**Digital micro servo for model aircraft: product brief**

**Who needs it and why**
- Builders of small model aircraft need a servo for flaps and other control surfaces.
- It turns a control arm to the angle that the receiver commands and holds it there against the air load.

**Performance at 6 V**
- Stall torque: 0.17 N m.
- Speed: 60° in 0.13 s or less, unloaded.
- Commanded travel: at least 100°.
- Free play at the output: 1.5° at most.
- Control arm with several holes for 0.9 mm pushrod wire: shortest lever 8 mm or less, longest 17 mm or more.
- Load: 0.9 kg hung at the shortest lever, for up to a minute with flaps down.
- Users lean on the shaft when they fit the arm: 40 N along its axis.

**Fit**
- Airframe opening 27 x 13.1 mm, with two 2 mm screws 33.2 mm apart on its long axis.
- At most 20 mm below the mounting face, and 19 mm above it with the arm fitted.
- The lead leaves under the mounting sheet at one end, where 10 mm is free.
- Mass: 13 g.

**Electrical**
- 4.8 to 6 V from the receiver, 1.2 A at most.
- Pulses of 0.9 to 2.1 ms every 20 ms.
- Lead of at least 250 mm with a three-way JR-type plug: 0.64 mm square pins, 2.54 mm pitch, supply in the middle.

**Use**
- Dust, vibration and hard landings. No water.
- An owner can change a stripped gear with a small screwdriver.

**Business**
- 50,000 a year.
- Works cost: USD 7 at most.
- The maker moulds and assembles small mechanisms. Its gear hobs cut nothing finer than module 0.3, and it cannot hone bores under about 1.5 mm.

The designer's answer:

## What the opening leaves for a motor

A body of 26.5 x 12.6 mm leaves 0.25 mm on each side in the opening. With 1.0 mm walls the room inside is 24.5 x 10.6 mm. That admits a bought brushed motor with a flat-sided can of 8 x 10 x 15 mm, drawing 1 A at stall. After losses in lead and bridge it gives about 1.0 mN m at stall and 25,000 rpm in the train.

I take 91 % for each gear stage and 92 % for the output's bushes. With four stages:

- Torque needs at least 0.17 / (0.001 x 0.91⁴ x 0.92) = 270:1.
- 60° in 0.13 s is 77 rpm, which allows at most 25,000 / 77 = 325:1.

I choose 280:1, near the fast end.

## Four stages on two axes

| Question | Option | Result |
|---|---|---|
| Number of stages | Three, at least 245:1 | 6.3:1 each. Even at module 0.2 a 10-tooth pinion needs a 63-tooth wheel, 12.8 mm across: too wide |
| | **Four** | Largest wheel 10.04 mm |
| Axes | One for each gear | 23.8 mm of centres plus the end radii: longer than the room |
| | **Gears stacked on two axes** | Centres of 6.0 mm, with the motor 5.8 mm beyond |
| Mounting tabs | On the case | The upper bearing's load crosses four tiny screws |
| | **On the cover** | That load goes straight into the airframe |
| Upper bearing | Ball bearing | Less wear, but dearer |
| | **Brass bush** | Serves the cost aim; its wear at this load is to be tested |

The stages are 10:48 and 11:49 at module 0.2, 10:38 at module 0.25 and 9:31 at module 0.3. Pinions are shifted by +0.4 and wheels by -0.4, so the centres stay standard. Backlash is 0.04 mm a pair.

The first and third gears run on a fixed 1.2 mm pin. The second runs on the output shaft's own stem, which saves an axle.

## Teeth and shafts at stall

The third gear carries 0.17 / (3.44 x 0.91 x 0.92) = 0.059 N m. On its 1.35 mm pitch radius that is 44 N. Over a face of 2.4 mm, with a form factor of 0.3, the teeth see 44 / (2.4 x 0.3 x 0.3) = 204 MPa. Nylon would break and brass would tire, so the gears are hardened steel. Only the motor's own pinion, which sees about 1 N, stays brass.

The gear pin needs support at both ends. Held only in the deck, it would lever on a nylon seat less than 2 mm deep with 44 N x 5.45 mm = 240 N mm, which means over 300 MPa at the seat's ends. With a second seat in the cover, the pin itself bends at about 480 MPa.

In the arm's first hole, 7.2 mm out, stall pulls with 23.6 N. The upper bush then takes about (23.6 x 14 + 44 x 4) / 7.5 = 67 N, or 6.8 MPa on its bore.

A 40 N push on the shaft passes through the second gear into the lower bush's nose, and by its flange into the deck. The smallest contact ring is 1.1 mm²: 36 MPa.

## Reading the angle at the shaft itself

A potentiometer on its own gear would add backlash to the reading. Instead, the stem's flat end enters a bought potentiometer with a hollow shaft. The stem measures 1.045 mm from flat to back and the D hole 1.015 mm, so it grips without play. The potentiometer's shaft floats in its body, and the bushes carry the loads.

The controller uses 120° of travel. A rib on the output gear meets two lugs in the cover 90° either side of neutral.

## A deck that carries the works

The case is a deep cup. A deck at its mouth holds motor, potentiometer, board, lower bush and gear pin, so the works can be soldered and tested in the open. Three of the gear train's centres then lie in one piece. The deck's rim lies behind the seam and keeps dust out; six crush ribs centre the cover on it.

A 2 mm foam pad, squeezed by 0.6 mm, keeps the motor up against the deck.

## Pieces and how they are made

| Piece | Material | Process | What it asks of the shape |
|---|---|---|---|
| Case, cover, deck | PA6-GF30 | Injection moulding | 1.0 mm outer walls, 0.5° draft; gear-centre seats cored small, then reamed in jigs |
| First, second, third gear | 42CrMo4 | Metal injection moulding, reamed, hardened | Thinned webs |
| Output gear with shaft | Stainless steel 420 | Metal injection moulding, turned, hardened, ground | Grinding only on journal, stem and flat |
| Output bush, deck bush | Brass C360 | Turning, reamed | Seat and bore on one axis |
| Horn | PA6 | Injection moulding | Parted at its flat face |
| Strain relief | TPE | Moulded over the lead | Parted in the ribbon's plane |
| Control board | FR4 | Etched and populated | Tongue between the screw columns |
| Label; motor pad | PET; foam | Die cutting | Flat |

Two of the three modules are too fine for the hobs. Moulding each wheel and pinion as one also saves 150,000 press joints a year, which serves the cost aim.

Bought: motor, its brass pinion, potentiometer, gear pin, screws and plug.

## Lead and electronics

The board lies under the potentiometer, whose legs are soldered straight into it. It carries a controller, an H-bridge and a regulator. Two wires run to the motor; none moves in use.

The lead's soft relief lies in a slot open to the seam, so nothing is threaded through. A tongue on the deck closes the slot and squeezes the relief by 0.2 mm; a flange behind the wall takes a pull.

## Assembly and repair

1. Press bush and pin into the deck; fit potentiometer, motor and board; solder and test.
2. Lower the works into the case, on the pad.
3. Add the first, second and third gears, then the output gear, and grease them.
4. Close the cover, with its bush, by four 1.2 x 10 mm screws.

Once the servo is out of the airframe and its arm is off, four screws give access to every gear. Motor and potentiometer are glued, so they are replaced with the deck.

## Check against the brief

The controller's program, the costing, the stem's fatigue life, the buyer's answers on mass and on the motor's pinion, and the open tests hold up the release.

- **Stall torque 0.17 N m:** to be tested. I calculate 0.177 N m, but that 4 % margin rests on the assumed efficiencies.
- **Speed:** to be tested. At full speed 60° takes 0.11 s, and the 0.9 g rotor's run-up adds about 0.01 s. That leaves some 5 % under 0.13 s, on an assumed motor speed.
- **Travel:** met by the mechanism, 120° within stops 180° apart.
- **Free play 1.5°:** to be tested; my estimate is 1.3°.
- **Arm:** met, levers of 7.2 to 19.45 mm with 1.0 mm holes.
- **0.9 kg for a minute:** to be tested. It needs 0.9 x 9.81 x 0.0072 = 0.064 N m. The motor can move it, but the lasting rating is 0.056 N m. Turning at that rating, the motor gives 0.056 / (280 x 0.91⁴ x 0.92) = 0.32 mN m; merely holding the 0.9 kg, it gives at most 0.064 / 280 = 0.23 mN m, as friction helps it. The first hole can therefore stay, but the standing motor's heat after a minute must be measured. At the outer hole, 0.9 kg asks 0.172 N m, which is about stall.
- **40 N push:** contact pressures are acceptable, 36 MPa at most where even the brass yields only above 120 MPa; the deck's bending and the case screws, which hold up to 15 N each, are to be tested.
- **Opening and screws:** sizes met. The relief sticks out 6.4 mm, within the free 10 mm, so the servo goes in lead end first and the relief must bend; to be tried.
- **Height:** met, 18 mm below and 16.7 mm above.
- **Mass 13 g:** missed. The pieces add up to about 14 g before the wire, and the lead's three wires of 0.3 m, at about 2.6 g a metre, add 2.3 g. The motor and steel gears that the torque needs leave no cheap way down: will the buyer take 16 to 17 g?
- **Supply and plug:** voltage and plug met; current to be tested. Stall takes about 1.0 A, but a sudden reversal can briefly take more than 1.2 A unless the controller's program limits it. The program, still to be written, must therefore hold back the drive at each reversal until the motor has slowed to a tenth of its full speed, where reversing takes about 1.0 x 1.1 = 1.1 A. This costs a little time.
- **Pulses:** to be tested, once the controller's program is written.
- **Lead:** met, more than 300 mm.
- **Dust, vibration and hard landings:** to be tested. The body is closed but not sealed. Grease can creep out round the shaft.
- **Gear change:** met for the four steel gears, by the arm's screw and four cover screws. Missed for the motor's pinion, which is pressed on. The wired works, from deck to plug, would therefore be sold as one spare that the same screws free; it costs the owner far more than a gear, so the buyer must say whether that will do.
- **Cost USD 7:** not costed. Bushes, one-piece gears and stock motor parts serve it.

Two weak spots remain. The stem's root under the output gear is the most stressed place, by estimate 950 MPa at stall. Its fatigue life under repeated stalls must be worked out before release, and the stem or its root radius enlarged if that falls short. The gear bores cannot be honed after hardening, so first articles must prove their 0.02 mm of play.

design.py (build123d, millimetres) builds the pieces and their assembly, and ends with product, the parts list, where each made piece names the folder of its shop programs. Its other words: bodies: what moves as one, the first standing still; joins: how the copies of a body hold; joints: a tree, each at 0 in the pose drawn; couples: gears, screws, belts and cables; cables: drawn only; order: each copy with the way it comes from, and how far; show: about six seconds of the product at work; beside: lies by the product; part_of: the larger machine; yearly: how many are made in a year; spec: the ratings, loads, sizes and flows of such a product; drives: what moves each axis; tools: tool points with their payload; tolerances: datums, sizes and fits that matter, by piece. Part 1 of 2:

FILE: design.py
"""13 g digital sub-micro servo with metal gears; its horn and horn screw lie beside it.

The servo's own frame: X along the body, away from the lead; Z along the output shaft; the origin in the middle of the mounting face.
"""
import math
from typing import NamedTuple

from build123d import *


# Body
LENGTH, WIDTH = 26.5, 12.6
CASE_DEPTH, SHAFT_TOP = 18.0, 15.0
WALL, DRAFT = 1.0, 0.5
SLOPE = math.tan(math.radians(DRAFT))
CORNER_R, BOTTOM_R, TOP_R = 1.0, 0.8, 0.4
ROOM_L, ROOM_W = LENGTH - 2 * WALL, WIDTH - 2 * WALL
FLOOR_Z = WALL - CASE_DEPTH
ROOM_CORNER_R, INSIDE_R = 0.6, 0.3
REBATE_W = 11.4  # across the side walls' rebates, which hold the deck's rim
DRILL_POINT = 0.3  # length of a 118 degree point, in diameters

# Cover
COVER_H = 6.8
TAB_SPAN, TAB_T, TAB_R, TAB_EDGE_R = 39.0, 1.4, 0.7, 0.25
TAB_HOLE_D, TAB_HOLE_PITCH = 2.6, 33.2
TURRET_D, SMALL_TURRET_D, TURRET_TOP, TURRET_R = 12.0, 6.0, 10.8, 0.5
DISC_D, SMALL_DISC_D, DISC_TOP, WAIST_R = 9.8, 3.4, 11.3, 0.8
PIN_BOSS_D, PIN_BOSS_TOP, BOSS_R = 2.5, 12.2, 0.3
SHAFT_HOLE_D = 5.1
TURRET_ROOM_D, SMALL_ROOM_D, SMALL_ROOM_TOP = 10.1, 4.1, 9.0
RIB_X, RIB_R, RIB_CRUSH = 8.5, 0.3, 0.04  # crush ribs that centre the cover on the deck
LABEL_SIZE, LABEL_T, LABEL_R, LABEL_X = 8.0, 0.1, 0.5, 7.0

# Case screws
SCREW_PITCH = (23.6, 9.4)
SCREW_HEAD_D, SCREW_HEAD_H, RECESS_D = 2.0, 0.6, 2.2
SCREW_D, SCREW_L, SCREW_LEAD = 1.2, 10.0, 0.4
CLEAR_D, PILOT_D, PILOT_DEPTH, CASE_COLUMN_D, COVER_COLUMN_D = 1.4, 1.0, 6.0, 3.0, 3.4
SCREW_SEAT_Z = COVER_H - SCREW_HEAD_H


class Gear(NamedTuple):
    module: float
    teeth: int
    shift: float
    thicker: float = 0.0  # added to each tooth at the pitch circle

    @property
    def tip_d(self):
        return self.module * (self.teeth + 2 + 2 * self.shift)

    @property
    def root_d(self):
        return self.module * (self.teeth - 2.5 + 2 * self.shift)


def centres(pinion, wheel):
    return pinion.module * (pinion.teeth + wheel.teeth) / 2


def stage(module, pinion_teeth, wheel_teeth, stout):
    """Pinion and wheel. The pinion's teeth are stout modules thicker, which widens their tips; the wheel's give that up, and the backlash."""
    return Gear(module, pinion_teeth, SHIFT, stout * module), Gear(module, wheel_teeth, -SHIFT, -stout * module - BACKLASH)


# Gear train, four stages, 280:1
PRESSURE_ANGLE, SHIFT, BACKLASH = 20, 0.4, 0.04
STOUT, ROOT_ROUND = 0.13, 0.5  # in modules
MOTOR_PINION, FIRST_WHEEL = stage(0.2, 10, 48, 0)
FIRST_PINION, SECOND_WHEEL = stage(0.2, 11, 49, STOUT)
SECOND_PINION, THIRD_WHEEL = stage(0.25, 10, 38, STOUT)
THIRD_PINION, OUTPUT_GEAR = stage(0.3, 9, 31, STOUT)
OUTPUT_X, MOTOR_X = -centres(THIRD_PINION, OUTPUT_GEAR), centres(MOTOR_PINION, FIRST_WHEEL)  # the gear pin stands at X = 0
FIRST_FACE, SECOND_FACE, THIRD_FACE, OUTPUT_FACE, MOTOR_PINION_FACE = 0.7, 0.9, 1.3, 2.4, 1.6
FIRST_Z, SECOND_Z, THIRD_Z, OUTPUT_Z, MOTOR_PINION_Z = 0.8, 1.9, 3.25, 5.0, 0.5  # undersides; the wheels stay 0.2 apart wherever they float
THRUST_GAP, END_PLAY = 0.05, 0.1  # under each gear, and over each of the two stacks
FIRST_L, SECOND_L, THIRD_L = THIRD_Z - FIRST_Z - THRUST_GAP, OUTPUT_Z - SECOND_Z - THRUST_GAP, SMALL_ROOM_TOP - THIRD_Z - END_PLAY
COLLAR_H, THIRD_PINION_FACE = 0.1, 3.1
WHEEL_RIM, WEB_SHARE = 0.6, 0.6
PINION_PRESS, RUNNING, EDGE = 0.01, 0.02, 0.1
GEAR_PIN_D, GEAR_PIN_L, GEAR_PIN_Z, PIN_PRESS = 1.2, 12.0, -1.2, 0.01
PIN_BORE = GEAR_PIN_D + RUNNING
PIN_SEAT_FLOOR, PIN_SEAT_TOP = GEAR_PIN_Z + EDGE, GEAR_PIN_Z + GEAR_PIN_L + 2 * EDGE

# Output shaft
SPLINE, SPLINE_L, SPLINE_CHAMFER = Gear(0.11, 40, 0), 2.2, 0.2
BUSH_BORE, SECOND_BORE, DECK_BUSH_BORE, LEAD_IN = 4.8, 1.4, 1.25, 0.3
JOURNAL_D, STEM_D, STEM_END_D = BUSH_BORE - RUNNING, SECOND_BORE - RUNNING, DECK_BUSH_BORE - RUNNING
STEM_END, STEM_TAPER, STEM_FLAT_TOP, STEM_ROOT_R = -4.6, (2.35, 2.55), -1.9, 0.15
HORN_THREAD_D, HORN_THREAD_PITCH = 2.0, 0.4
HORN_THREAD_L, TAP_DRILL_DEPTH = 4.2, 5.2
BUSH_SEAT_D, BUSH_PRESS, BUSH_Z, BUSH_L, BUSH_CHAMFER, BUSH_BOSS_D = 6.2, 0.05, 8.5, 2.2, 0.15, 8.0
BUSH_SEAT_TOP = BUSH_Z + BUSH_L - DRILL_POINT * (BUSH_SEAT_D - SHAFT_HOLE_D)  # where the seat's conical shoulder begins
SHOULDER_D, SHOULDER_TOP = 5.6, BUSH_Z - END_PLAY
STOP_W, STOP_R, STOP_H = 1.0, 4.75, 0.9
WEB_RING, WEB_DEPTH = (2.8, 6.8), 1.4
STOP_LUG_T, STOP_LUG_Z = 1.0, 7.6
TRAVEL = 120

# Deck
DECK_T, DECK_PLAY, SEAT_WALL, GLUE_GAP, PILOT_PLAY = 1.2, 0.05, 0.9, 0.1, 0.02
DECK_NOTCH_R, DECK_BOSS_D, POT_RING_H, CHEEK_H, CHEEK_FROM = 0.85, 3.0, 3.8, 4.0, 3.3
DECK_TOP, DECK_UNDER = DECK_T / 2, -DECK_T / 2
PIN_SEAT_MOUTH = FIRST_Z - THRUST_GAP
GATE_X, GATE_D = 10.0, 1.6

# Deck bush
DECK_SEAT_D, DECK_BUSH_PRESS, DECK_BUSH_Z = 3.0, 0.03, -1.8
FLANGE_D, FLANGE_T, NOSE_D, NOSE_RECESS_H = 4.0, 0.4, 1.9, 0.3
FLANGE_Z, NOSE_TOP = DECK_TOP - FLANGE_T, SECOND_Z + NOSE_RECESS_H - THRUST_GAP

# Motor, size M20
MOTOR_D, MOTOR_FLATS, MOTOR_L, MOTOR_SHAFT_D = 10.0, 8.0, 15.0, 1.0
MOTOR_BOSS_D, MOTOR_BOSS_H, MOTOR_TAIL_D, MOTOR_TAIL_H = 4.0, 0.7, 3.0, 0.4
MOTOR_TAG, MOTOR_TAG_Y = (1.4, 0.3, 1.1), 3.3
ROTOR_D, ROTOR_L, AIR_GAP = 6.0, 9.0, 0.15
PAD_SIZE, PAD_RELIEF_D = (6.0, 5.4, 2.0), 2.0

# Potentiometer with a hollow shaft
POT_D, POT_H, POT_Z, POT_PILOT_H = 8.0, 2.4, -2.6, 0.5
POT_LUG_W, POT_LUG_R, POT_LEG_D, POT_LEG_R, POT_LEG_OUT = 4.4, 5.0, 0.5, 4.4, 0.8
POT_SHAFT_D, POT_SHAFT_OUT, POT_FLAT, POT_GRIP = 2.2, 0.3, 0.39, 0.03
STEM_FLAT = POT_FLAT + RUNNING / 2 + POT_GRIP  # from its ground flat to its round back, the stem is tight in the D hole
POT_WIPER_D, POT_WIPER_T, POT_PLAY = 6.0, 1.0, 0.1

# Board
BOARD_X, BOARD_W, BOARD_T, BOARD_Z, BOARD_R = (-11.8, 1.4), 10.0, 0.8, -8.4, 0.6
BOARD_TONGUE_W, BOARD_SHOULDER_X = 6.0, -10.0
PAD_PITCH, PAD_HOLE_D = 1.7, 0.7
POT_PADS = [(OUTPUT_X - POT_LEG_R, k * PAD_PITCH) for k in (-1, 0, 1)]
LEAD_PADS = [(-7.4, k * PAD_PITCH) for k in (-1, 0, 1)]
MOTOR_PADS = [(0.2, k * MOTOR_TAG_Y) for k in (-1, 1)]
LEDGE_X, LEDGE_T, LEDGE_OUT, LEDGE_GAP = (-6.0, -1.0), 1.0, 0.7, 0.15
POST, POST_Y = (1.4, 0.8), 4.7

# Lead and strain relief
WIRE_D, LEAD_Z = 1.25, -12.4
RELIEF_L, RELIEF_ROOT, RELIEF_MOUTH, RELIEF_R = 6.4, (6.5, 3.4), (5.0, 2.5), 0.7
RELIEF_NECK, RELIEF_FLANGE, RELIEF_FLANGE_T, NECK_SQUEEZE = (5.2, 2.6), (6.0, 4.2), 0.8, 0.2
SLOT_LAND, SLOT_BEVEL, TONGUE_T = 0.5, 0.4, 1.3
TONGUE_TOP, TONGUE_FOOT = -DECK_PLAY, LEAD_Z + RELIEF_NECK[1] / 2 - NECK_SQUEEZE
MOTOR_WIRE_D = 0.7
RIBBON = (3 * WIRE_D, WIRE_D)
RELIEF_X = -LENGTH / 2 - LEAD_Z * SLOPE

# Plug: JR type, for 0.64 mm square pins at 2.54 mm pitch
PLUG, PLUG_PITCH, PLUG_CELL, PLUG_PIN = (14.0, 7.9, 2.6), 2.54, 1.8, 0.64
PLUG_WINDOW_X, PLUG_LATCH_L, PLUG_LATCH_W, PLUG_NOSE = (7.0, 11.0), 2.2, 1.3, 0.8
PLUG_GRIP_L, PLUG_GRIP_OUT, PLUG_R = 3.0, 0.2, 0.4
CONTACT_X, CONTACT_BOX, CRIMP_D = 2.5, 1.7, 1.6

# Horn
HUB_D, HUB_H, ARM_T, ARM_REACH, ARM_ROOT_W, ARM_TIP_W, ARM_TIP_R, ARM_BLEND_R = 6.7, 3.8, 1.2, 21.4, 5.2, 3.4, 1.4, 1.5
HORN_HOLES, HORN_HOLE_D, HORN_HOLE_FIRST, HORN_HOLE_PITCH = 6, 1.0, 7.2, 2.45
HORN_RECESS_D, HORN_RECESS_H, HORN_CLEAR_D = 3.9, 0.9, 2.1
HORN_SOCKET_H, HORN_SOCKET_PLAY, HORN_MOUTH_D = 2.1, 0.02, 5.0
HORN_SCREW_L, HORN_HEAD_D, HORN_HEAD_H = 4.0, 3.5, 0.8  # JCIS 10-70 pan head, type 3

HORN_PLACE, HORN_SCREW_PLACE = (-1.6, -26.2, 31), (-18.4, -18.5, -33)
PLUG_PLACE, PLUG_TURN = (-46.2, 22.2, 11.0), (116, -3, 41)
WREATH = [(-47, 12, 7, 2.3), (-54.5, 6.5, 6, 2.2), (-58, -3, 4.5, 2.0), (-50.5, -14, 3.2, 2.0), (-39.5, -14, 3.8, 2.6), (-31.5, -5, 4.5, 2.8), (-31.5, 7, 6, 2.8), (-38, 15.5, 7.5, 2.6)]

UP = (Align.CENTER, Align.CENTER, Align.MIN)
DOWN = (Align.CENTER, Align.CENTER, Align.MAX)


def polar(r, angle):
    return r * math.cos(angle), r * math.sin(angle)


def gear_outline(gear):
    """Involute teeth, the first of them on +X. The wheels' gaps end in a full round."""
    alpha = math.radians(PRESSURE_ANGLE)
    base, root, tip = gear.module * gear.teeth / 2 * math.cos(alpha), gear.root_d / 2, gear.tip_d / 2
    involute = lambda a: math.tan(a) - a
    thickness = gear.module * (math.pi / 2 + 2 * gear.shift * math.tan(alpha)) + gear.thicker
    half = lambda r: thickness / (gear.module * gear.teeth) + involute(alpha) - involute(math.acos(min(base / r, 1)))
    wheel, pitch = gear.shift < 0, 2 * math.pi / gear.teeth
    foot = max(base, root + ROOT_ROUND * gear.module if wheel else root)
    gap = foot if wheel else root
    flank = (foot, (foot + tip) / 2, tip)
    with BuildLine() as tooth:
        for side in (-1, 1):
            ThreePointArc(*(polar(r, side * half(r)) for r in flank))
            if gap < foot:
                Line(polar(gap, side * half(gap)), polar(foot, side * half(foot)))
        ThreePointArc(polar(tip, -half(tip)), (tip, 0), polar(tip, half(tip)))
        ThreePointArc(polar(gap, half(gap)), polar(root, pitch / 2), polar(gap, pitch - half(gap)))
    return Face(Wire([place * edge for place in PolarLocations(0, gear.teeth).local_locations for edge in tooth.edges()]))


def section(points):
    """Half a section through the Z axis, from (diameter, z) corners."""
    with BuildSketch(Plane.XZ) as half:
        with BuildLine():
            Polyline([(d / 2, z) for d, z in points], close=True)
        make_face()
    return half.sketch


def room(column_d, depth):
    """The hollow of case or cover, from the seam to its rounded floor, with a screw column in each corner"""
    with BuildPart() as hollow:
        with BuildSketch() as outline:
            Rectangle(ROOM_L, ROOM_W)
            with GridLocations(*SCREW_PITCH, 2, 2):
                Circle(column_d / 2, mode=Mode.SUBTRACT)
            fillet(outline.vertices(), ROOM_CORNER_R)
        extrude(amount=depth, taper=DRAFT)
        fillet(hollow.faces().sort_by(Axis.Z)[-1 if depth > 0 else 0].edges(), INSIDE_R)
    return hollow.part


def motor_outline(z, grow=0.0, x=0.0):
    with BuildSketch(Plane.XY.offset(z)) as outline:
        with Locations((x, 0)):
            Circle(MOTOR_D / 2 + grow)
            Rectangle(MOTOR_FLATS + 2 * grow, 2 * MOTOR_D, mode=Mode.INTERSECT)
    return outline.sketch


def slot_outline(z, play, front, back):
    """The lead's slot in the end wall at height z, from x = front to back; with play, the deck's tongue, which the bevels keep from being pushed out"""
    land_end, half = -LENGTH / 2 - z * SLOPE + SLOT_LAND + play, RELIEF_NECK[0] / 2 + (z - TONGUE_FOOT) * SLOPE - play
    side = [(front, half), (land_end, half), (land_end + SLOT_BEVEL, half + SLOT_BEVEL), (back, half + SLOT_BEVEL)]
    with BuildSketch(Plane.XY.offset(z)) as outline:
        Polygon(*side, *((x, -y) for x, y in reversed(side)), align=None)
    return outline.sketch


def pin_seat(d, mouth, floor):
    """Half section of a blind seat for the gear pin, with its lead-in and the drill's point"""
    way = math.copysign(1, floor - mouth)
    return section([(0, mouth), (d + 2 * EDGE, mouth), (d, mouth + way * EDGE), (d, floor), (0, floor + way * DRILL_POINT * d)])


def top_edges(part):
    return part.faces().sort_by(Axis.Z)[-1].outer_wire().edges()


def make_case():
    with BuildPart() as case:
        with BuildSketch():
            RectangleRounded(LENGTH, WIDTH, CORNER_R)
        extrude(amount=-CASE_DEPTH, taper=DRAFT)
        fillet(case.faces().sort_by(Axis.Z)[0].edges(), BOTTOM_R)
        # Room; the deck sits on the screw columns and in the rebates of both side walls
        add(room(CASE_COLUMN_D, FLOOR_Z), mode=Mode.SUBTRACT)
        Box(ROOM_L, REBATE_W, -DECK_UNDER, align=DOWN, mode=Mode.SUBTRACT)
        with GridLocations(*SCREW_PITCH, 2, 2):
            Cylinder(CLEAR_D / 2, -DECK_UNDER, align=DOWN, mode=Mode.SUBTRACT)
            Cone(PILOT_D / 2 - PILOT_DEPTH * SLOPE, PILOT_D / 2, PILOT_DEPTH, align=DOWN, mode=Mode.SUBTRACT)
        # Ledges under the board
        with BuildSketch(Plane.XY.offset(BOARD_Z - LEDGE_GAP)):
            with Locations([(x, side * ROOM_W / 2) for x in LEDGE_X for side in (-1, 1)]):
                Rectangle(LEDGE_T, 2 * LEDGE_OUT)
        extrude(amount=FLOOR_Z - BOARD_Z, taper=-DRAFT)
        # Slot for the lead, open to the seam; the strain relief lies in its round end
        loft([slot_outline(z, 0, -LENGTH / 2 - WALL, -LENGTH / 2 + 2 * WALL) for z in (0, TONGUE_FOOT - NECK_SQUEEZE)], mode=Mode.SUBTRACT)
        with BuildSketch(Plane.YZ.offset(-LENGTH / 2)):
            with Locations((0, LEAD_Z + RELIEF_R)):
                RectangleRounded(RELIEF_NECK[0], RELIEF_NECK[1] + 2 * RELIEF_R, RELIEF_R)
        extrude(amount=2 * WALL, mode=Mode.SUBTRACT)
    return case.part


def keyhole(z, large_d, small_d):
    """A round about the output and one about the gear pin, blended at their waist."""
    with BuildSketch(Plane.XY.offset(z)) as outline:
        with Locations((OUTPUT_X, 0)):
            Circle(large_d / 2)
        Circle(small_d / 2)
        fillet([v for v in outline.vertices() if abs(v.Y) > EDGE], WAIST_R)
    return outline.sketch


def make_cover():
    ceiling, turret_ceiling, bush_top = COVER_H - WALL, TURRET_TOP - WALL, BUSH_Z + BUSH_L
    with BuildPart() as cover:
        with BuildSketch():
            RectangleRounded(TAB_SPAN, WIDTH, TAB_R)
        extrude(amount=TAB_T, taper=DRAFT)
        fillet(top_edges(cover.part), TAB_EDGE_R)
        with BuildSketch():
            RectangleRounded(LENGTH, WIDTH, CORNER_R)
        extrude(amount=COVER_H, taper=DRAFT)
        fillet(top_edges(cover.part), TOP_R)
        with GridLocations(TAB_HOLE_PITCH, 0, 2, 1):
            Cylinder(TAB_HOLE_D / 2, TAB_T, align=UP, mode=Mode.SUBTRACT)
        # Turrets over the output gear and the last pinion
        extrude(keyhole(ceiling, TURRET_D, SMALL_TURRET_D), amount=TURRET_TOP - ceiling, taper=DRAFT)
        fillet(top_edges(cover.part), TURRET_R)
        extrude(keyhole(TURRET_TOP, DISC_D, SMALL_DISC_D), amount=DISC_TOP - TURRET_TOP)
        fillet(top_edges(cover.part), BOSS_R)
        with Locations((0, 0, DISC_TOP)):
            Cylinder(PIN_BOSS_D / 2, PIN_BOSS_TOP - DISC_TOP, align=UP)
        fillet(top_edges(cover.part), BOSS_R)
        # Gear room; the corner columns hold the deck down
        add(room(COVER_COLUMN_D, ceiling), mode=Mode.SUBTRACT)
        # Rebate for the deck's rim, with six crush ribs that take up its play
        rib_in = RIB_R - DECK_PLAY - RIB_CRUSH
        with BuildSketch():
            Rectangle(ROOM_L, REBATE_W)
            with Locations(*GridLocations(2 * RIB_X, REBATE_W + 2 * rib_in, 2, 2), *GridLocations(ROOM_L + 2 * rib_in, 0, 2, 1)):
                Circle(RIB_R, mode=Mode.SUBTRACT)
        extrude(amount=DECK_TOP, mode=Mode.SUBTRACT)
        with BuildSketch(Plane.XY.offset(ceiling - INSIDE_R)):
            with Locations((OUTPUT_X, 0)):
                Circle(TURRET_ROOM_D / 2)
        extrude(amount=turret_ceiling - ceiling + INSIDE_R, taper=DRAFT, mode=Mode.SUBTRACT)
        with BuildSketch(Plane.XY.offset(ceiling)):
            Circle(SMALL_ROOM_D / 2)
        extrude(amount=SMALL_ROOM_TOP - ceiling, taper=DRAFT, mode=Mode.SUBTRACT)
        # Bush boss, and two lugs that the output gear's stop meets a quarter turn from neutral
        with BuildSketch(Plane.XY.offset(turret_ceiling)):
            with Locations((OUTPUT_X, 0)):
                Circle(BUSH_BOSS_D / 2)
        extrude(amount=BUSH_Z - turret_ceiling, taper=2 * DRAFT)
        with BuildSketch(Plane.XY.offset(turret_ceiling)):
            with Locations((OUTPUT_X + (STOP_W + STOP_LUG_T) / 2, 0)):
                Rectangle(STOP_LUG_T, TURRET_ROOM_D + EDGE)
        extrude(amount=STOP_LUG_Z - turret_ceiling, taper=2 * DRAFT)
        with Locations((OUTPUT_X, 0, STOP_LUG_Z)):
            Cone(BUSH_SEAT_D / 2 + 2 * EDGE, BUSH_SEAT_D / 2, BUSH_Z - STOP_LUG_Z + EDGE, align=UP, mode=Mode.SUBTRACT)
            Cylinder(BUSH_SEAT_D / 2, BUSH_SEAT_TOP - STOP_LUG_Z, align=UP, mode=Mode.SUBTRACT)
            Cylinder(SHAFT_HOLE_D / 2, DISC_TOP - STOP_LUG_Z, align=UP, mode=Mode.SUBTRACT)
        with Locations((OUTPUT_X, 0, BUSH_SEAT_TOP)):
            Cone(BUSH_SEAT_D / 2, SHAFT_HOLE_D / 2, bush_top - BUSH_SEAT_TOP, align=UP, mode=Mode.SUBTRACT)
        # Seat of the gear pin, without play
        revolve(pin_seat(GEAR_PIN_D, SMALL_ROOM_TOP, PIN_SEAT_TOP), mode=Mode.SUBTRACT)
        with GridLocations(*SCREW_PITCH, 2, 2):
            Cone(CLEAR_D / 2, CLEAR_D / 2 - SCREW_SEAT_Z * SLOPE, SCREW_SEAT_Z, align=UP, mode=Mode.SUBTRACT)
            with Locations((0, 0, SCREW_SEAT_Z)):
                Cylinder(RECESS_D / 2, SCREW_HEAD_H, align=UP, mode=Mode.SUBTRACT)
    return cover.part


def make_deck():
    """Carries motor, potentiometer, board, gear pin and the output's lower bush; its rim registers the cover on the case"""
    seat_r, boss_under = POT_D / 2 + GLUE_GAP, GEAR_PIN_Z - LEAD_IN - SEAT_WALL
    with BuildPart() as deck:
        with BuildSketch(Plane.XY.offset(DECK_UNDER)):
            Rectangle(ROOM_L - 2 * DECK_PLAY, REBATE_W - 2 * DECK_PLAY)
            with GridLocations(*(pitch + 2 * DECK_NOTCH_R for pitch in SCREW_PITCH), 2, 2):
                RectangleRounded(4 * DECK_NOTCH_R, 4 * DECK_NOTCH_R, DECK_NOTCH_R, mode=Mode.SUBTRACT)
        extrude(amount=DECK_T)
        chamfer([e for e in deck.edges().filter_by(GeomType.LINE) if e.length > WIDTH / 2], LEAD_IN / 2)
        # Tongue that shuts the lead's slot and presses the strain relief into its end
        loft([slot_outline(z, DECK_PLAY, -LENGTH / 2 - z * SLOPE, -LENGTH / 2 + TONGUE_T + z * SLOPE) for z in (TONGUE_TOP, TONGUE_FOOT)])
        with Locations((-ROOM_L / 2, 0, TONGUE_TOP)):
            Box(SEAT_WALL, RELIEF_NECK[0], DECK_T, align=(Align.MIN, Align.CENTER, Align.MAX))
        # Boss of the bush, whose end carries the potentiometer, and a ring round that, open for its lug
        with Locations((OUTPUT_X, 0, DECK_UNDER)):
            Cylinder(DECK_SEAT_D / 2 + WALL, DECK_UNDER - POT_Z, align=DOWN)
        with BuildSketch(Plane.XY.offset(DECK_UNDER)):
            with Locations((OUTPUT_X, 0)):
                Circle(seat_r + SEAT_WALL + POT_RING_H * SLOPE)
                Circle(seat_r - POT_RING_H * SLOPE, mode=Mode.SUBTRACT)
                Rectangle(POT_D, POT_LUG_W + GLUE_GAP, align=(Align.MAX, Align.CENTER), mode=Mode.SUBTRACT)
        extrude(amount=-POT_RING_H, taper=DRAFT)
        # Four posts that carry the board, over the case's ledges
        with BuildSketch(Plane.XY.offset(BOARD_Z + BOARD_T)):
            with Locations([(x, side * POST_Y) for x in LEDGE_X for side in (-1, 1)]):
                Rectangle(*POST)
        extrude(amount=DECK_UNDER - BOARD_Z - BOARD_T, taper=-DRAFT)
        # Cheeks on the motor's flats
        with BuildSketch(Plane.XY.offset(DECK_UNDER - CHEEK_H)):
            add(motor_outline(0, GLUE_GAP + SEAT_WALL - CHEEK_H * SLOPE, MOTOR_X))
            add(motor_outline(0, GLUE_GAP + CHEEK_H * SLOPE, MOTOR_X), mode=Mode.SUBTRACT)
            with Locations((MOTOR_X, 0)):
                Rectangle(2 * CHEEK_FROM, WIDTH, mode=Mode.SUBTRACT)
        extrude(amount=CHEEK_H, taper=-DRAFT)
        # Boss of the gear pin, tied to ring and cheek
        with Locations((0, 0, DECK_TOP)):
            Cylinder(DECK_BOSS_D / 2, PIN_SEAT_MOUTH - DECK_TOP, align=UP)
        with Locations((0, 0, DECK_UNDER)):
            Box(DECK_BOSS_D, DECK_BOSS_D, DECK_UNDER - boss_under, align=DOWN)
        revolve(pin_seat(GEAR_PIN_D - PIN_PRESS, PIN_SEAT_MOUTH, PIN_SEAT_FLOOR), mode=Mode.SUBTRACT)
        # Pad for the gate's mark, clear of the gears and the rim
        with Locations((GATE_X, 0, DECK_TOP)):
            Cylinder(GATE_D / 2, PIN_SEAT_MOUTH - DECK_TOP, align=UP)
        # Seat of the motor, and the one that centres both the bush and the potentiometer
        for x, z, d in ((OUTPUT_X, POT_Z, DECK_SEAT_D), (MOTOR_X, DECK_UNDER, MOTOR_BOSS_D)):
            with Locations(Location((x, 0, z), (180, 0, 0))):
                CounterSinkHole(d / 2, d / 2 + LEAD_IN / 2, DECK_TOP - z, 90)
        with Locations((OUTPUT_X, 0, FLANGE_Z)):
            Cylinder(FLANGE_D / 2 + EDGE, FLANGE_T, align=UP, mode=Mode.SUBTRACT)
    return deck.part


def compound_gear(wheel, face, pinion, pinion_face, length, bore):
    """Wheel, pinion and thrust collar in one piece; bore: the (diameter, z) corners of the reamed hole, from below"""
    with BuildPart() as gear:
        extrude(Rot(Z=180 / wheel.teeth) * gear_outline(wheel), amount=face)
        # Groove that leaves a web between pinion and rim
        inner, outer, web = pinion.tip_d + 2 * EDGE, wheel.root_d - 2 * WHEEL_RIM, WEB_SHARE * face
        revolve(section([(inner, face), (outer, face), (outer - LEAD_IN, web), (inner + LEAD_IN, web)]), mode=Mode.SUBTRACT)
        extrude(gear_outline(pinion), amount=face + pinion_face)
        Cylinder(pinion.root_d / 2, length, align=UP)
        revolve(section([(0, 0), *bore, (0, length)]), mode=Mode.SUBTRACT)
    return gear.part


def make_first_gear():
    bore = [(PIN_BORE + 2 * EDGE, 0), (PIN_BORE, EDGE), (PIN_BORE, FIRST_L)]
    return compound_gear(FIRST_WHEEL, FIRST_FACE, FIRST_PINION, FIRST_L - FIRST_FACE - COLLAR_H, FIRST_L, bore)


def make_second_gear():
    """Its recess finds the deck bush's nose before the stem comes, and the recess's flat floor is the thrust face"""
    recess = [(NOSE_D + 4 * EDGE, 0), (NOSE_D + 2 * EDGE, NOSE_RECESS_H)]
    bore = [*recess, (SECOND_BORE, NOSE_RECESS_H), (SECOND_BORE, SECOND_L - STEM_ROOT_R), (SECOND_BORE + 2 * STEM_ROOT_R, SECOND_L)]
    return compound_gear(SECOND_WHEEL, SECOND_FACE, SECOND_PINION, SECOND_L - SECOND_FACE - COLLAR_H, SECOND_L, bore)


def make_third_gear():
    bore = [(PIN_BORE + 2 * EDGE, 0), (PIN_BORE, EDGE), (PIN_BORE, THIRD_L)]
    return compound_gear(THIRD_WHEEL, THIRD_FACE, THIRD_PINION, THIRD_PINION_FACE, THIRD_L, bore)


def make_motor_pinion():
    """Stock brass pinion, pressed on the motor's shaft"""
    bore = MOTOR_SHAFT_D - PINION_PRESS
    with BuildPart() as pinion:
        extrude(gear_outline(MOTOR_PINION), amount=MOTOR_PINION_FACE)
        revolve(section([(0, 0), (bore + LEAD_IN, 0), (bore, LEAD_IN / 2), (bore, MOTOR_PINION_FACE), (0, MOTOR_PINION_FACE)]), mode=Mode.SUBTRACT)
    return pinion.part


def make_output_gear():
    """Stem, gear, stop, journal and spline in one piece, with a bush on each side of the gear; z = 0 is the gear's underside."""
    top, shoulder, stem_end = SHAFT_TOP - OUTPUT_Z, SHOULDER_TOP - OUTPUT_Z, STEM_END - OUTPUT_Z
    neck, (taper_end, taper_start) = top - SPLINE_L, (z - OUTPUT_Z for z in STEM_TAPER)
    with BuildPart() as shaft:
        extrude(Plane.XY.offset(neck) * gear_outline(SPLINE), amount=SPLINE_L)
        revolve(section([(SPLINE.tip_d - SPLINE_CHAMFER * 2, top), (SPLINE.tip_d + SPLINE_CHAMFER * 2, top - 2 * SPLINE_CHAMFER), (SHOULDER_D, top)]), mode=Mode.SUBTRACT)
        revolve(section([(0, OUTPUT_FACE), (SHOULDER_D, OUTPUT_FACE), (SHOULDER_D, shoulder), (JOURNAL_D, shoulder), (JOURNAL_D, neck), (0, neck)]))
        extrude(gear_outline(OUTPUT_GEAR), amount=OUTPUT_FACE)
        # Stop, and the groove that leaves an even web
        with Locations((0, 0, OUTPUT_FACE)):
            Box(STOP_R, STOP_W, STOP_H, align=(Align.MAX, Align.CENTER, Align.MIN))
        revolve(section([(WEB_RING[0], 0), (WEB_RING[1], 0), (WEB_RING[1] - LEAD_IN, WEB_DEPTH), (WEB_RING[0] + LEAD_IN, WEB_DEPTH)]), mode=Mode.SUBTRACT)
        # Thread for the horn screw
        tap_drill = HORN_THREAD_D - HORN_THREAD_PITCH
        thread_end, drill_end = top - HORN_THREAD_L, top - TAP_DRILL_DEPTH
        revolve(section([(0, top), (HORN_THREAD_D + 2 * EDGE, top), (HORN_THREAD_D, top - EDGE), (HORN_THREAD_D, thread_end), (tap_drill, thread_end), (tap_drill, drill_end), (0, drill_end - 0.18 * tap_drill)]), mode=Mode.SUBTRACT)
        # Stem: axle of the second gear, then the lower journal; its flat end only turns the potentiometer
        revolve(section([(0, 0), (STEM_D, 0), (STEM_D, taper_start), (STEM_END_D, taper_end), (STEM_END_D, stem_end + LEAD_IN), (STEM_END_D - 2 * LEAD_IN, stem_end), (0, stem_end)]))
        fillet(shaft.edges().filter_by(GeomType.CIRCLE).filter_by_position(Axis.Z, 0, 0).sort_by_distance((0, 0, 0))[0], STEM_ROOT_R)
        with Locations((STEM_FLAT, 0, STEM_FLAT_TOP - OUTPUT_Z)):
            Box(STEM_D, STEM_D, STEM_FLAT_TOP - STEM_END, align=(Align.MIN, Align.CENTER, Align.MAX), mode=Mode.SUBTRACT)
    return shaft.part


def make_output_bush():
    """Upper bearing of the output: knurled outside and pressed into the turret, up to the seat's shoulder"""
    outer = BUSH_SEAT_D + BUSH_PRESS
    with BuildPart() as bush:
        revolve(section([(BUSH_BORE + 2 * BUSH_CHAMFER, 0), (outer, 0), (outer, BUSH_L - DRILL_POINT * (outer - SHAFT_HOLE_D)), (SHAFT_HOLE_D, BUSH_L), (BUSH_BORE, BUSH_L), (BUSH_BORE, BUSH_CHAMFER)]))
    return bush.part


def make_deck_bush():
    """Lower bearing of the output. Its nose reaches past the first wheel to the second gear, and its flange leads a push on the shaft into the deck"""
    outer = DECK_SEAT_D + DECK_BUSH_PRESS
    with BuildPart() as bush:
        revolve(section([(DECK_BUSH_BORE, DECK_BUSH_Z), (outer - LEAD_IN, DECK_BUSH_Z), (outer, DECK_BUSH_Z + LEAD_IN), (outer, FLANGE_Z), (FLANGE_D, FLANGE_Z),
                         (FLANGE_D, DECK_TOP), (NOSE_D, DECK_TOP), (NOSE_D, NOSE_TOP), (DECK_BUSH_BORE, NOSE_TOP)]))
    return bush.part


def make_gear_pin():
    """Axle of the first and third gear, pressed into the deck"""
    with BuildPart() as pin:
        Cylinder(GEAR_PIN_D / 2, GEAR_PIN_L, align=UP)
        chamfer(pin.edges().filter_by(GeomType.CIRCLE), LEAD_IN)
    return pin.part


def rotor_section(gap):
    """Armature and shaft, from the motor's front face."""
    front, shaft_top = -(MOTOR_L - ROTOR_L) / 3, MOTOR_PINION_Z + MOTOR_PINION_FACE - DECK_UNDER
    shaft_d, rotor_d = MOTOR_SHAFT_D + gap / 4, ROTOR_D + 2 * gap
    ends = (front + gap / 3, front - ROTOR_L - gap / 3)
    return section([(0, shaft_top), (shaft_d, shaft_top), (shaft_d, ends[0]), (rotor_d, ends[0]), (rotor_d, ends[1]), (shaft_d, ends[1]), (shaft_d, -MOTOR_L - gap / 3), (0, -MOTOR_L - gap / 3)])


def make_motor():
    """Can with magnets, bearings, brush cap and solder tags; z = 0 is its front face"""
    with BuildPart() as can:
        extrude(motor_outline(0), amount=-MOTOR_L)
        fillet(top_edges(can.part), LEAD_IN)
        Cylinder((MOTOR_BOSS_D - PILOT_PLAY) / 2, MOTOR_BOSS_H, align=UP)
        with Locations((0, 0, -MOTOR_L)):
            # The tail is open, so that an anvil backs the shaft while the pinion is pressed on
            Cylinder(MOTOR_TAIL_D / 2, MOTOR_TAIL_H, align=DOWN)
            Cylinder(MOTOR_SHAFT_D / 2 + EDGE, MOTOR_TAIL_H, align=DOWN, mode=Mode.SUBTRACT)
            with GridLocations(0, 2 * MOTOR_TAG_Y, 1, 2):
                Box(*MOTOR_TAG, align=DOWN)
        revolve(rotor_section(AIR_GAP), mode=Mode.SUBTRACT)
    return can.part


def make_motor_rotor():
    with BuildPart() as rotor:
        revolve(rotor_section(0))
    return rotor.part


def make_motor_pad():
    """Foam on the case's floor that keeps the motor up against the deck; its hole clears the shaft's end"""
    with BuildPart() as pad:
        with BuildSketch():
            RectangleRounded(*PAD_SIZE[:2], LABEL_R)
            Circle(PAD_RELIEF_D / 2, mode=Mode.SUBTRACT)
        extrude(amount=PAD_SIZE[2])
    return pad.part


def wiper_section(gap, top):
    """Wiper disc and shaft of the potentiometer, from its front face."""
    disc_d, shaft_d, upper, lower = POT_WIPER_D + gap, POT_SHAFT_D + gap, (POT_WIPER_T - POT_H + gap) / 2, (-POT_WIPER_T - POT_H - gap) / 2
    return section([(0, top), (shaft_d, top), (shaft_d, upper), (disc_d, upper), (disc_d, lower), (shaft_d, lower), (shaft_d, -POT_H), (0, -POT_H)])


def make_potentiometer():
    """Body with pilot, terminal lug and three legs; z = 0 is its front face"""
    with BuildPart() as body:
        Cylinder(POT_D / 2, POT_H, align=DOWN)
        Box(POT_LUG_R, POT_LUG_W, POT_H, align=(Align.MAX, Align.CENTER, Align.MAX))
        Cylinder((DECK_SEAT_D - PILOT_PLAY) / 2, POT_PILOT_H, align=UP)
        with Locations([(x - OUTPUT_X, y, -POT_H) for x, y in POT_PADS]):
            Cylinder(POT_LEG_D / 2, POT_Z - POT_H - BOARD_Z + POT_LEG_OUT, align=DOWN)
        revolve(wiper_section(POT_PLAY, POT_PILOT_H), mode=Mode.SUBTRACT)
    return body.part


def make_potentiometer_shaft():
    """Hollow, and floating in its body. It grips the stem across the flat, so that it takes the angle without play; the stem slides in it under a push, and the bushes bear the output's loads"""
    with BuildPart() as shaft:
        revolve(wiper_section(0, POT_SHAFT_OUT))
        with BuildSketch(Plane.XY.offset(POT_SHAFT_OUT)):
            Circle(DECK_BUSH_BORE / 2)
            with Locations((POT_FLAT, 0)):
                Rectangle(DECK_BUSH_BORE, DECK_BUSH_BORE, align=(Align.MIN, Align.CENTER), mode=Mode.SUBTRACT)
        extrude(amount=-POT_SHAFT_OUT - POT_H, mode=Mode.SUBTRACT)
        with Locations((0, 0, POT_SHAFT_OUT)):
            Cone(POT_FLAT - EDGE, POT_FLAT + LEAD_IN, LEAD_IN + EDGE, align=DOWN, mode=Mode.SUBTRACT)
    return shaft.part


def make_control_board():
    """Controller, H-bridge and regulator; its tongue lies between the screw columns"""
    with BuildPart() as board:
        with BuildSketch() as outline:
            with Locations((BOARD_X[1], 0)):
                Rectangle(BOARD_X[1] - BOARD_SHOULDER_X, BOARD_W, align=(Align.MAX, Align.CENTER))
                Rectangle(BOARD_X[1] - BOARD_X[0], BOARD_TONGUE_W, align=(Align.MAX, Align.CENTER))
            fillet(outline.vertices(), BOARD_R)
            with Locations(POT_PADS + LEAD_PADS + MOTOR_PADS):
                Circle(PAD_HOLE_D / 2, mode=Mode.SUBTRACT)
        extrude(amount=BOARD_T)
    return board.part


def make_strain_relief():
    """Moulded on the lead. x = 0 is the case's outer face; the neck lies in the slot, and the flange behind the wall takes a pull on the lead."""
    with BuildPart() as relief:
        for x, size in ((-RELIEF_L, RELIEF_MOUTH), (0, RELIEF_ROOT)):
            with BuildSketch(Plane.YZ.offset(x)):
                RectangleRounded(*size, RELIEF_R)
        loft()
        with BuildSketch(Plane.YZ):
            RectangleRounded(*RELIEF_NECK, RELIEF_R)
        extrude(amount=WALL)
        with BuildSketch(Plane.YZ.offset(WALL)):
            RectangleRounded(*RELIEF_FLANGE, RELIEF_R)
        extrude(amount=RELIEF_FLANGE_T)
        with BuildSketch(Plane.YZ):
            SlotOverall(*RIBBON)
        extrude(amount=RELIEF_L, both=True, mode=Mode.SUBTRACT)
    return relief.part


def make_plug_housing():
    """The wires enter at x = 0; three latches in the window hold the contacts."""
    length, width, height = PLUG
    with BuildPart() as housing:
        Box(*PLUG, align=(Align.MIN, Align.CENTER, Align.CENTER))
        fillet(housing.edges().filter_by(Axis.Z).group_by(Axis.X)[-1], PLUG_R)
        chamfer(housing.edges().filter_by(Axis.X).group_by(Axis.Z)[0], LEAD_IN)
        # Finger grip at the wires' end
        with Locations((0, 0, height / 2)):
            Box(PLUG_GRIP_L, width + PLUG_GRIP_OUT, height + PLUG_GRIP_OUT, align=(Align.MIN, Align.CENTER, Align.MAX))
        with GridLocations(0, PLUG_PITCH, 1, 3):
            Box(length - PLUG_NOSE, PLUG_CELL, PLUG_CELL, align=(Align.MIN, Align.CENTER, Align.CENTER), mode=Mode.SUBTRACT)
            Box(length, PLUG_PIN + LEAD_IN, PLUG_PIN + LEAD_IN, align=(Align.MIN, Align.CENTER, Align.CENTER), mode=Mode.SUBTRACT)
        with BuildSketch(Plane.XY.offset(height / 2)):
            with Locations((PLUG_WINDOW_X[0], 0)):
                Rectangle(PLUG_WINDOW_X[1] - PLUG_WINDOW_X[0], width, align=(Align.MIN, Align.CENTER))
                with GridLocations(0, PLUG_PITCH, 1, 3):
                    Rectangle(PLUG_LATCH_L, PLUG_LATCH_W, align=(Align.MIN, Align.CENTER), mode=Mode.SUBTRACT)
        extrude(amount=(PLUG_CELL - height) / 2, mode=Mode.SUBTRACT)
    return housing.part


def make_plug_contact():
    """Crimp barrel and box socket, in the housing's frame."""
    box_from, tip = PLUG_WINDOW_X[0] + PLUG_LATCH_L, PLUG[0] - PLUG_NOSE
    with BuildPart() as contact:
        with BuildSketch(Plane.YZ.offset(CONTACT_X)):
            Circle(CRIMP_D / 2)
        extrude(amount=box_from - CONTACT_X)
        with BuildSketch(Plane.YZ.offset(box_from)):
            Rectangle(CONTACT_BOX, PLUG_CELL)
            Rectangle(PLUG_PIN, PLUG_PIN, mode=Mode.SUBTRACT)
        extrude(amount=tip - box_from)
    return contact.part


def cross_screw(d, length, head_d, head_h):
    """Pan head with a cross recess; z = 0 is the face that bears."""
    with BuildPart() as screw:
        Cylinder(head_d / 2, head_h, align=UP)
        fillet(top_edges(screw.part), head_h / 2)
        revolve(section([(0, 0), (d, 0), (d, d / 4 - length), (0.7 * d, -length), (0, -length)]))
        for plane in (Plane.XZ, Plane.YZ):
            with BuildSketch(plane):
                Polygon((-0.32 * head_d, head_h), (-0.08 * head_d, head_h / 6), (0.08 * head_d, head_h / 6), (0.32 * head_d, head_h), align=None)
            extrude(amount=0.07 * head_d, both=True, mode=Mode.SUBTRACT)
    return screw.part


def make_case_screw():
    return cross_screw(SCREW_D, SCREW_L, SCREW_HEAD_D, SCREW_HEAD_H)


def make_horn_screw():
    return cross_screw(HORN_THREAD_D, HORN_SCREW_L, HORN_HEAD_D, HORN_HEAD_H)


def make_horn():
    """z = 0 is the face that the screw enters; the hub reaches down over the spline."""
    with BuildPart() as horn:
        with BuildSketch() as arm:
            Polygon((0, -ARM_ROOT_W / 2), (ARM_REACH, -ARM_TIP_W / 2), (ARM_REACH, ARM_TIP_W / 2), (0, ARM_ROOT_W / 2), align=None)
            fillet(arm.vertices().group_by(Axis.X)[-1], ARM_TIP_R)
            Circle(HUB_D / 2 - EDGE / 2)
            fillet([v for v in arm.vertices() if 0 < v.X < HUB_D / 2], ARM_BLEND_R)
            with Locations([(HORN_HOLE_FIRST + k * HORN_HOLE_PITCH, 0) for k in range(HORN_HOLES)]):
                Circle(HORN_HOLE_D / 2, mode=Mode.SUBTRACT)
        extrude(amount=-ARM_T)
        with BuildSketch():
            Circle(HUB_D / 2)
        extrude(amount=-HUB_H, taper=DRAFT)
        fillet(horn.faces().sort_by(Axis.Z)[0].edges(), BOSS_R)
        CounterBoreHole(HORN_CLEAR_D / 2, HORN_RECESS_D / 2, HORN_RECESS_H, HUB_H)
        # Socket for the 40-tooth spline, with a countersunk mouth that centres it
        extrude(Plane.XY.offset(-HUB_H) * gear_outline(SPLINE._replace(thicker=HORN_SOCKET_PLAY)), amount=HORN_SOCKET_H, mode=Mode.SUBTRACT)
        with Locations((0, 0, -HUB_H)):
            Cone(HORN_MOUTH_D / 2, HORN_MOUTH_D / 2 - 2 * LEAD_IN, 2 * LEAD_IN, align=UP, mode=Mode.SUBTRACT)
    return horn.part


def make_label():
    with BuildPart() as label:
        with BuildSketch():
            RectangleRounded(LABEL_SIZE, LABEL_SIZE, LABEL_R)
        extrude(amount=LABEL_T)
    return label.part


SERVO = Location((0, 0, WIDTH / 2), (90, 0, 0))
PLUG_AT = Pos(PLUG_PLACE) * Rot(Z=PLUG_TURN[0]) * Rot(Y=PLUG_TURN[1]) * Rot(X=PLUG_TURN[2])
HORN_DIP = math.degrees(math.atan((HUB_D - ARM_TIP_W - EDGE) / 2 / (ARM_REACH - ARM_TIP_R)))
HORN_AT = Pos(*HORN_PLACE[:2], HUB_D / 2) * Rot(Z=HORN_PLACE[2]) * Rot(Y=HORN_DIP) * Rot(X=90)
HORN_SCREW_DIP = math.atan((HORN_HEAD_D - HORN_THREAD_D) / 2 / (HORN_SCREW_L - HORN_THREAD_D / 4))
HORN_SCREW_AT = Pos(*HORN_SCREW_PLACE[:2], HORN_HEAD_D / 2 * math.cos(HORN_SCREW_DIP)) * Rot(Z=HORN_SCREW_PLACE[2]) * Rot(X=90 - math.degrees(HORN_SCREW_DIP))
SHAFT_WAY = [0, -1, 0]


def at(x, z, turn=0.0, y=0.0):
    return SERVO * Location((x, y, z), (0, 0, turn))


def spot(x, y, z, frame=SERVO):
    return (frame * Pos(x, y, z)).position


def waypoint(point, way, frame=SERVO):
    return ["frame", spot(*point, frame), (spot(*way, frame) - frame.position).normalized()]


def wreath_point(station, wire):
    i, t = math.floor(station), station % 1
    rows = [WREATH[(i + k) % len(WREATH)] for k in (-1, 0, 1, 2)]
    value = [b + t * (c - a) / 2 + t * t * (a - 2.5 * b + 2 * c - d / 2) + t ** 3 * (1.5 * (b - c) + (d - a) / 2) for a, b, c, d in zip(*rows)]
    slope = [(c - a) / 2 + t * (2 * a - 5 * b + 4 * c - d) + t * t * (4.5 * (b - c) + 1.5 * (d - a)) for a, b, c, d in zip(*rows)]
    along, radius = Vector(slope[:3]).normalized(), value[3]
    outward = along.cross(Vector(0, 0, 1)).normalized()
    angle = math.radians(120 * station) - wire * 1.1 * WIRE_D / radius
    return Vector(value[:3]) + (outward.cross(along) * math.cos(angle) + outward * math.sin(angle)) * radius


def lead_wire(wire, finish):
    x, y = LEAD_PADS[wire + 1]
    inside = [waypoint((x, y, BOARD_Z), (0, 0, -1)), waypoint((RELIEF_X + WALL + RELIEF_FLANGE_T, wire * WIRE_D, LEAD_Z), (-1, 0, 0)),
              waypoint((RELIEF_X - RELIEF_L, wire * WIRE_D, LEAD_Z), (-1, 0, 0)), waypoint((RELIEF_X - 2 * RELIEF_L, wire * WIRE_D, LEAD_Z), (-1, 0, -0.05))]
    stations = [k / 2 for k in range(-1, 46)]
    wound = [["frame", wreath_point(s, wire), (wreath_point(s + 0.01, wire) - wreath_point(s - 0.01, wire)).normalized()] for s in stations]
    plug = [waypoint((x, wire * PLUG_PITCH, 0), (1, 0, 0), PLUG_AT) for x in (0, CONTACT_X)]
    return {"d": WIRE_D, "finish": finish, "through": inside + wound + plug}


def motor_wire(side, finish):
    """From the board down the motor's flat and under its brush cap to the tag"""
    x, y = MOTOR_PADS[side]
    level, bend = DECK_UNDER - MOTOR_L - MOTOR_TAG[2] + MOTOR_WIRE_D / 2, 3.2 * MOTOR_WIRE_D
    route = [((x, y, BOARD_Z), (0, 0, -1)), ((x, y, level + bend), (0, 0, -1)), ((x + bend, y, level), (1, 0, 0)), ((MOTOR_X - MOTOR_TAG[0] / 2, y, level), (1, 0, 0))]
    return {"d": MOTOR_WIRE_D, "finish": finish, "through": [waypoint(*step) for step in route]}

if __name__ == "__main__":
    case_screw, plug_contact = make_case_screw(), make_plug_contact()
    assembly = Compound(children=[
        at(0, 0) * make_case(),  # Case-1
        at(0, 0) * make_cover(),  # Cover-1
        at(0, 0) * make_deck(),  # Deck-1
        *[at(p.position.X, SCREW_SEAT_Z, 20, p.position.Y) * case_screw for p in GridLocations(*SCREW_PITCH, 2, 2)],  # Case screw
        at(LABEL_X, COVER_H) * make_label(),  # Label-1
        at(OUTPUT_X, BUSH_Z) * make_output_bush(),  # Output bush-1
        at(OUTPUT_X, OUTPUT_Z) * make_output_gear(),  # Output gear-1
        at(OUTPUT_X, 0) * make_deck_bush(),  # Deck bush-1
        at(0, GEAR_PIN_Z) * make_gear_pin(),  # Gear pin-1
        at(0, FIRST_Z, 180) * make_first_gear(),  # First gear-1
        at(OUTPUT_X, SECOND_Z) * make_second_gear(),  # Second gear-1
        at(0, THIRD_Z) * make_third_gear(),  # Third gear-1
        at(MOTOR_X, DECK_UNDER) * make_motor(),  # Motor-1
        at(MOTOR_X, DECK_UNDER) * make_motor_rotor(),  # Motor rotor-1
        at(MOTOR_X, MOTOR_PINION_Z) * make_motor_pinion(),  # Motor pinion-1
        at(MOTOR_X, FLOOR_Z) * make_motor_pad(),  # Motor pad-1
        at(OUTPUT_X, POT_Z) * make_potentiometer(),  # Potentiometer-1
        at(OUTPUT_X, POT_Z) * make_potentiometer_shaft(),  # Potentiometer shaft-1
        at(0, BOARD_Z) * make_control_board(),  # Control board-1
        at(RELIEF_X, LEAD_Z) * Rot(Y=-DRAFT) * make_strain_relief(),  # Strain relief-1
        PLUG_AT * make_plug_housing(),  # Plug housing-1
        *[PLUG_AT * Pos(0, k * PLUG_PITCH, 0) * plug_contact for k in (-1, 0, 1)],  # Plug contact
        HORN_AT * make_horn(),  # Horn-1
        HORN_SCREW_AT * make_horn_screw(),  # Horn screw-1
    ])

GREY = "#85868a plastic"
CASE_RESIN, GEAR_STEEL = "PA6-GF30", "alloy steel 42CrMo4"
MOTOR_UNIT = "brushed DC motor M20, 8 x 10 x 15, 6 V 1 A, 30000 rpm, stall torque 1.1 mN m"
POT_UNIT = "servo potentiometer 5 kOhm, carbon track, 220 degrees, hollow shaft with a D hole"
PLUG_UNIT = "JR servo plug, 3-way, 2.54 mm pitch, with crimp contacts 3 A"
STALL_TORQUE = 0.17
PUSHROD_Z = SHAFT_TOP - HORN_SOCKET_H + HUB_H - ARM_T / 2
SCREWS = [f"Case screw-{k}" for k in range(1, 5)]
CONTACTS = [f"Plug contact-{k}" for k in range(1, 4)]


def hinge(name, x, z, **more):
    return {"name": name, "type": "hinge", "on": "frame", "moves": name, "at": spot(x, 0, z), "axis": SHAFT_WAY, **more}


def seat(x, z, d):
    """A hole that sets a gear centre."""
    return {"at": [x, 0, z], "d": d, "size": "H8", "position": 0.04}


def from_above(*copies, travel=14):
    return {"put": list(copies), "from": SHAFT_WAY, "travel": travel}


def from_below(*copies, travel=14):
    return {"put": list(copies), "from": [-v for v in SHAFT_WAY], "travel": travel}


product = {
    "name": "13 g digital sub-micro servo with metal gears",
    "yearly": 50000,
    "pieces": {
        "Case": {"folder": "case", "material": CASE_RESIN, "finish": GREY},
        "Cover": {"folder": "cover", "material": CASE_RESIN, "finish": GREY},
        "Deck": {"folder": "deck", "material": CASE_RESIN, "finish": GREY},
        "Label": {"folder": "label", "material": "PET", "finish": "white plastic"},
        "Output bush": {"folder": "output_bush", "material": "brass C360", "finish": "brass"},
        "Output gear": {"folder": "output_gear", "material": "stainless steel 420", "finish": "stainless steel"},
        "Deck bush": {"folder": "deck_bush", "material": "brass C360", "finish": "brass"},
        # Teeth under module 0.3 are finer than the shop's hobs, so the gears are moulded from steel powder
        "Third gear": {"folder": "third_gear", "material": GEAR_STEEL, "finish": "steel"},
        "Second gear": {"folder": "second_gear", "material": GEAR_STEEL, "finish": "steel"},
        "First gear": {"folder": "first_gear", "material": GEAR_STEEL, "finish": "steel"},
        "Control board": {"folder": "control_board", "material": "FR4", "finish": "green plastic"},
        "Motor pad": {"folder": "motor_pad", "material": "foam", "finish": "black foam"},
        "Strain relief": {"folder": "strain_relief", "material": "TPE", "finish": "black rubber"},
        "Horn": {"folder": "horn", "material": "PA6", "finish": "#e2dcda plastic"},
        "Motor pinion": {"bought": f"brass motor pinion, module {MOTOR_PINION.module:g}, {MOTOR_PINION.teeth} teeth, press fit on a {MOTOR_SHAFT_D:g} mm shaft", "material": "brass", "finish": "brass", "grams": 0.04},
        "Gear pin": {"bought": f"hardened and ground dowel pin {GEAR_PIN_D:g} x {GEAR_PIN_L:g}, 100Cr6, 60 HRC", "material": "steel", "finish": "steel", "grams": 0.1},
        "Case screw": {"bought": f"thread-forming screw for plastics PA {SCREW_D:g} x {SCREW_L:g}, cross recess", "material": "steel", "finish": "zinc steel", "grams": 0.1,
                       "threads": [{"male": True, "d": SCREW_D, "pitch": -SCREW_LEAD, "from": [0, 0, 0], "to": [0, 0, -SCREW_L]}]},
        "Horn screw": {"bought": f"pan head screw JCIS 10-70 type 3 M2 x {HORN_SCREW_L:g}, cross recess", "material": "steel", "finish": "zinc steel", "grams": 0.15,
                       "threads": [{"male": True, "d": HORN_THREAD_D, "pitch": HORN_THREAD_PITCH, "from": [0, 0, 0], "to": [0, 0, -HORN_SCREW_L]}]},
        "Motor": {"bought": MOTOR_UNIT, "material": "steel", "finish": "zinc steel", "grams": 2.9},
        "Motor rotor": {"bought": MOTOR_UNIT, "material": "steel", "finish": "steel", "grams": 0.9},
        "Potentiometer": {"bought": POT_UNIT, "material": "PBT-GF30", "finish": "#1f6b45 plastic", "grams": 0.3},
        "Potentiometer shaft": {"bought": POT_UNIT, "material": "acetal (POM)", "finish": "white plastic", "grams": 0.05},
        "Plug housing": {"bought": PLUG_UNIT, "material": "PA6", "finish": "black plastic", "grams": 0.18},
        "Plug contact": {"bought": PLUG_UNIT, "material": "phosphor bronze", "finish": "gold", "grams": 0.06},
    },
    "bodies": {
        "frame": ["Case-1"],
        "output": ["Output gear-1", "Potentiometer shaft-1"],
        "third gear": ["Third gear-1"],
        "second gear": ["Second gear-1"],
        "first gear": ["First gear-1"],
        "rotor": ["Motor rotor-1", "Motor pinion-1"],
    },
    "joins": [
        ["Output bush-1", "Cover-1", "press"], ["Deck bush-1", "Deck-1", "press"], ["Gear pin-1", "Deck-1", "press"],
        ["Motor pinion-1", "Motor rotor-1", "press"], ["Motor-1", "Deck-1", "glue"], ["Potentiometer-1", "Deck-1", "glue"],
        ["Control board-1", "Potentiometer-1", "solder"], ["Control board-1", "Deck-1", "glue"], ["Motor pad-1", "Case-1", "glue"], ["Label-1", "Cover-1", "glue"],
    ],
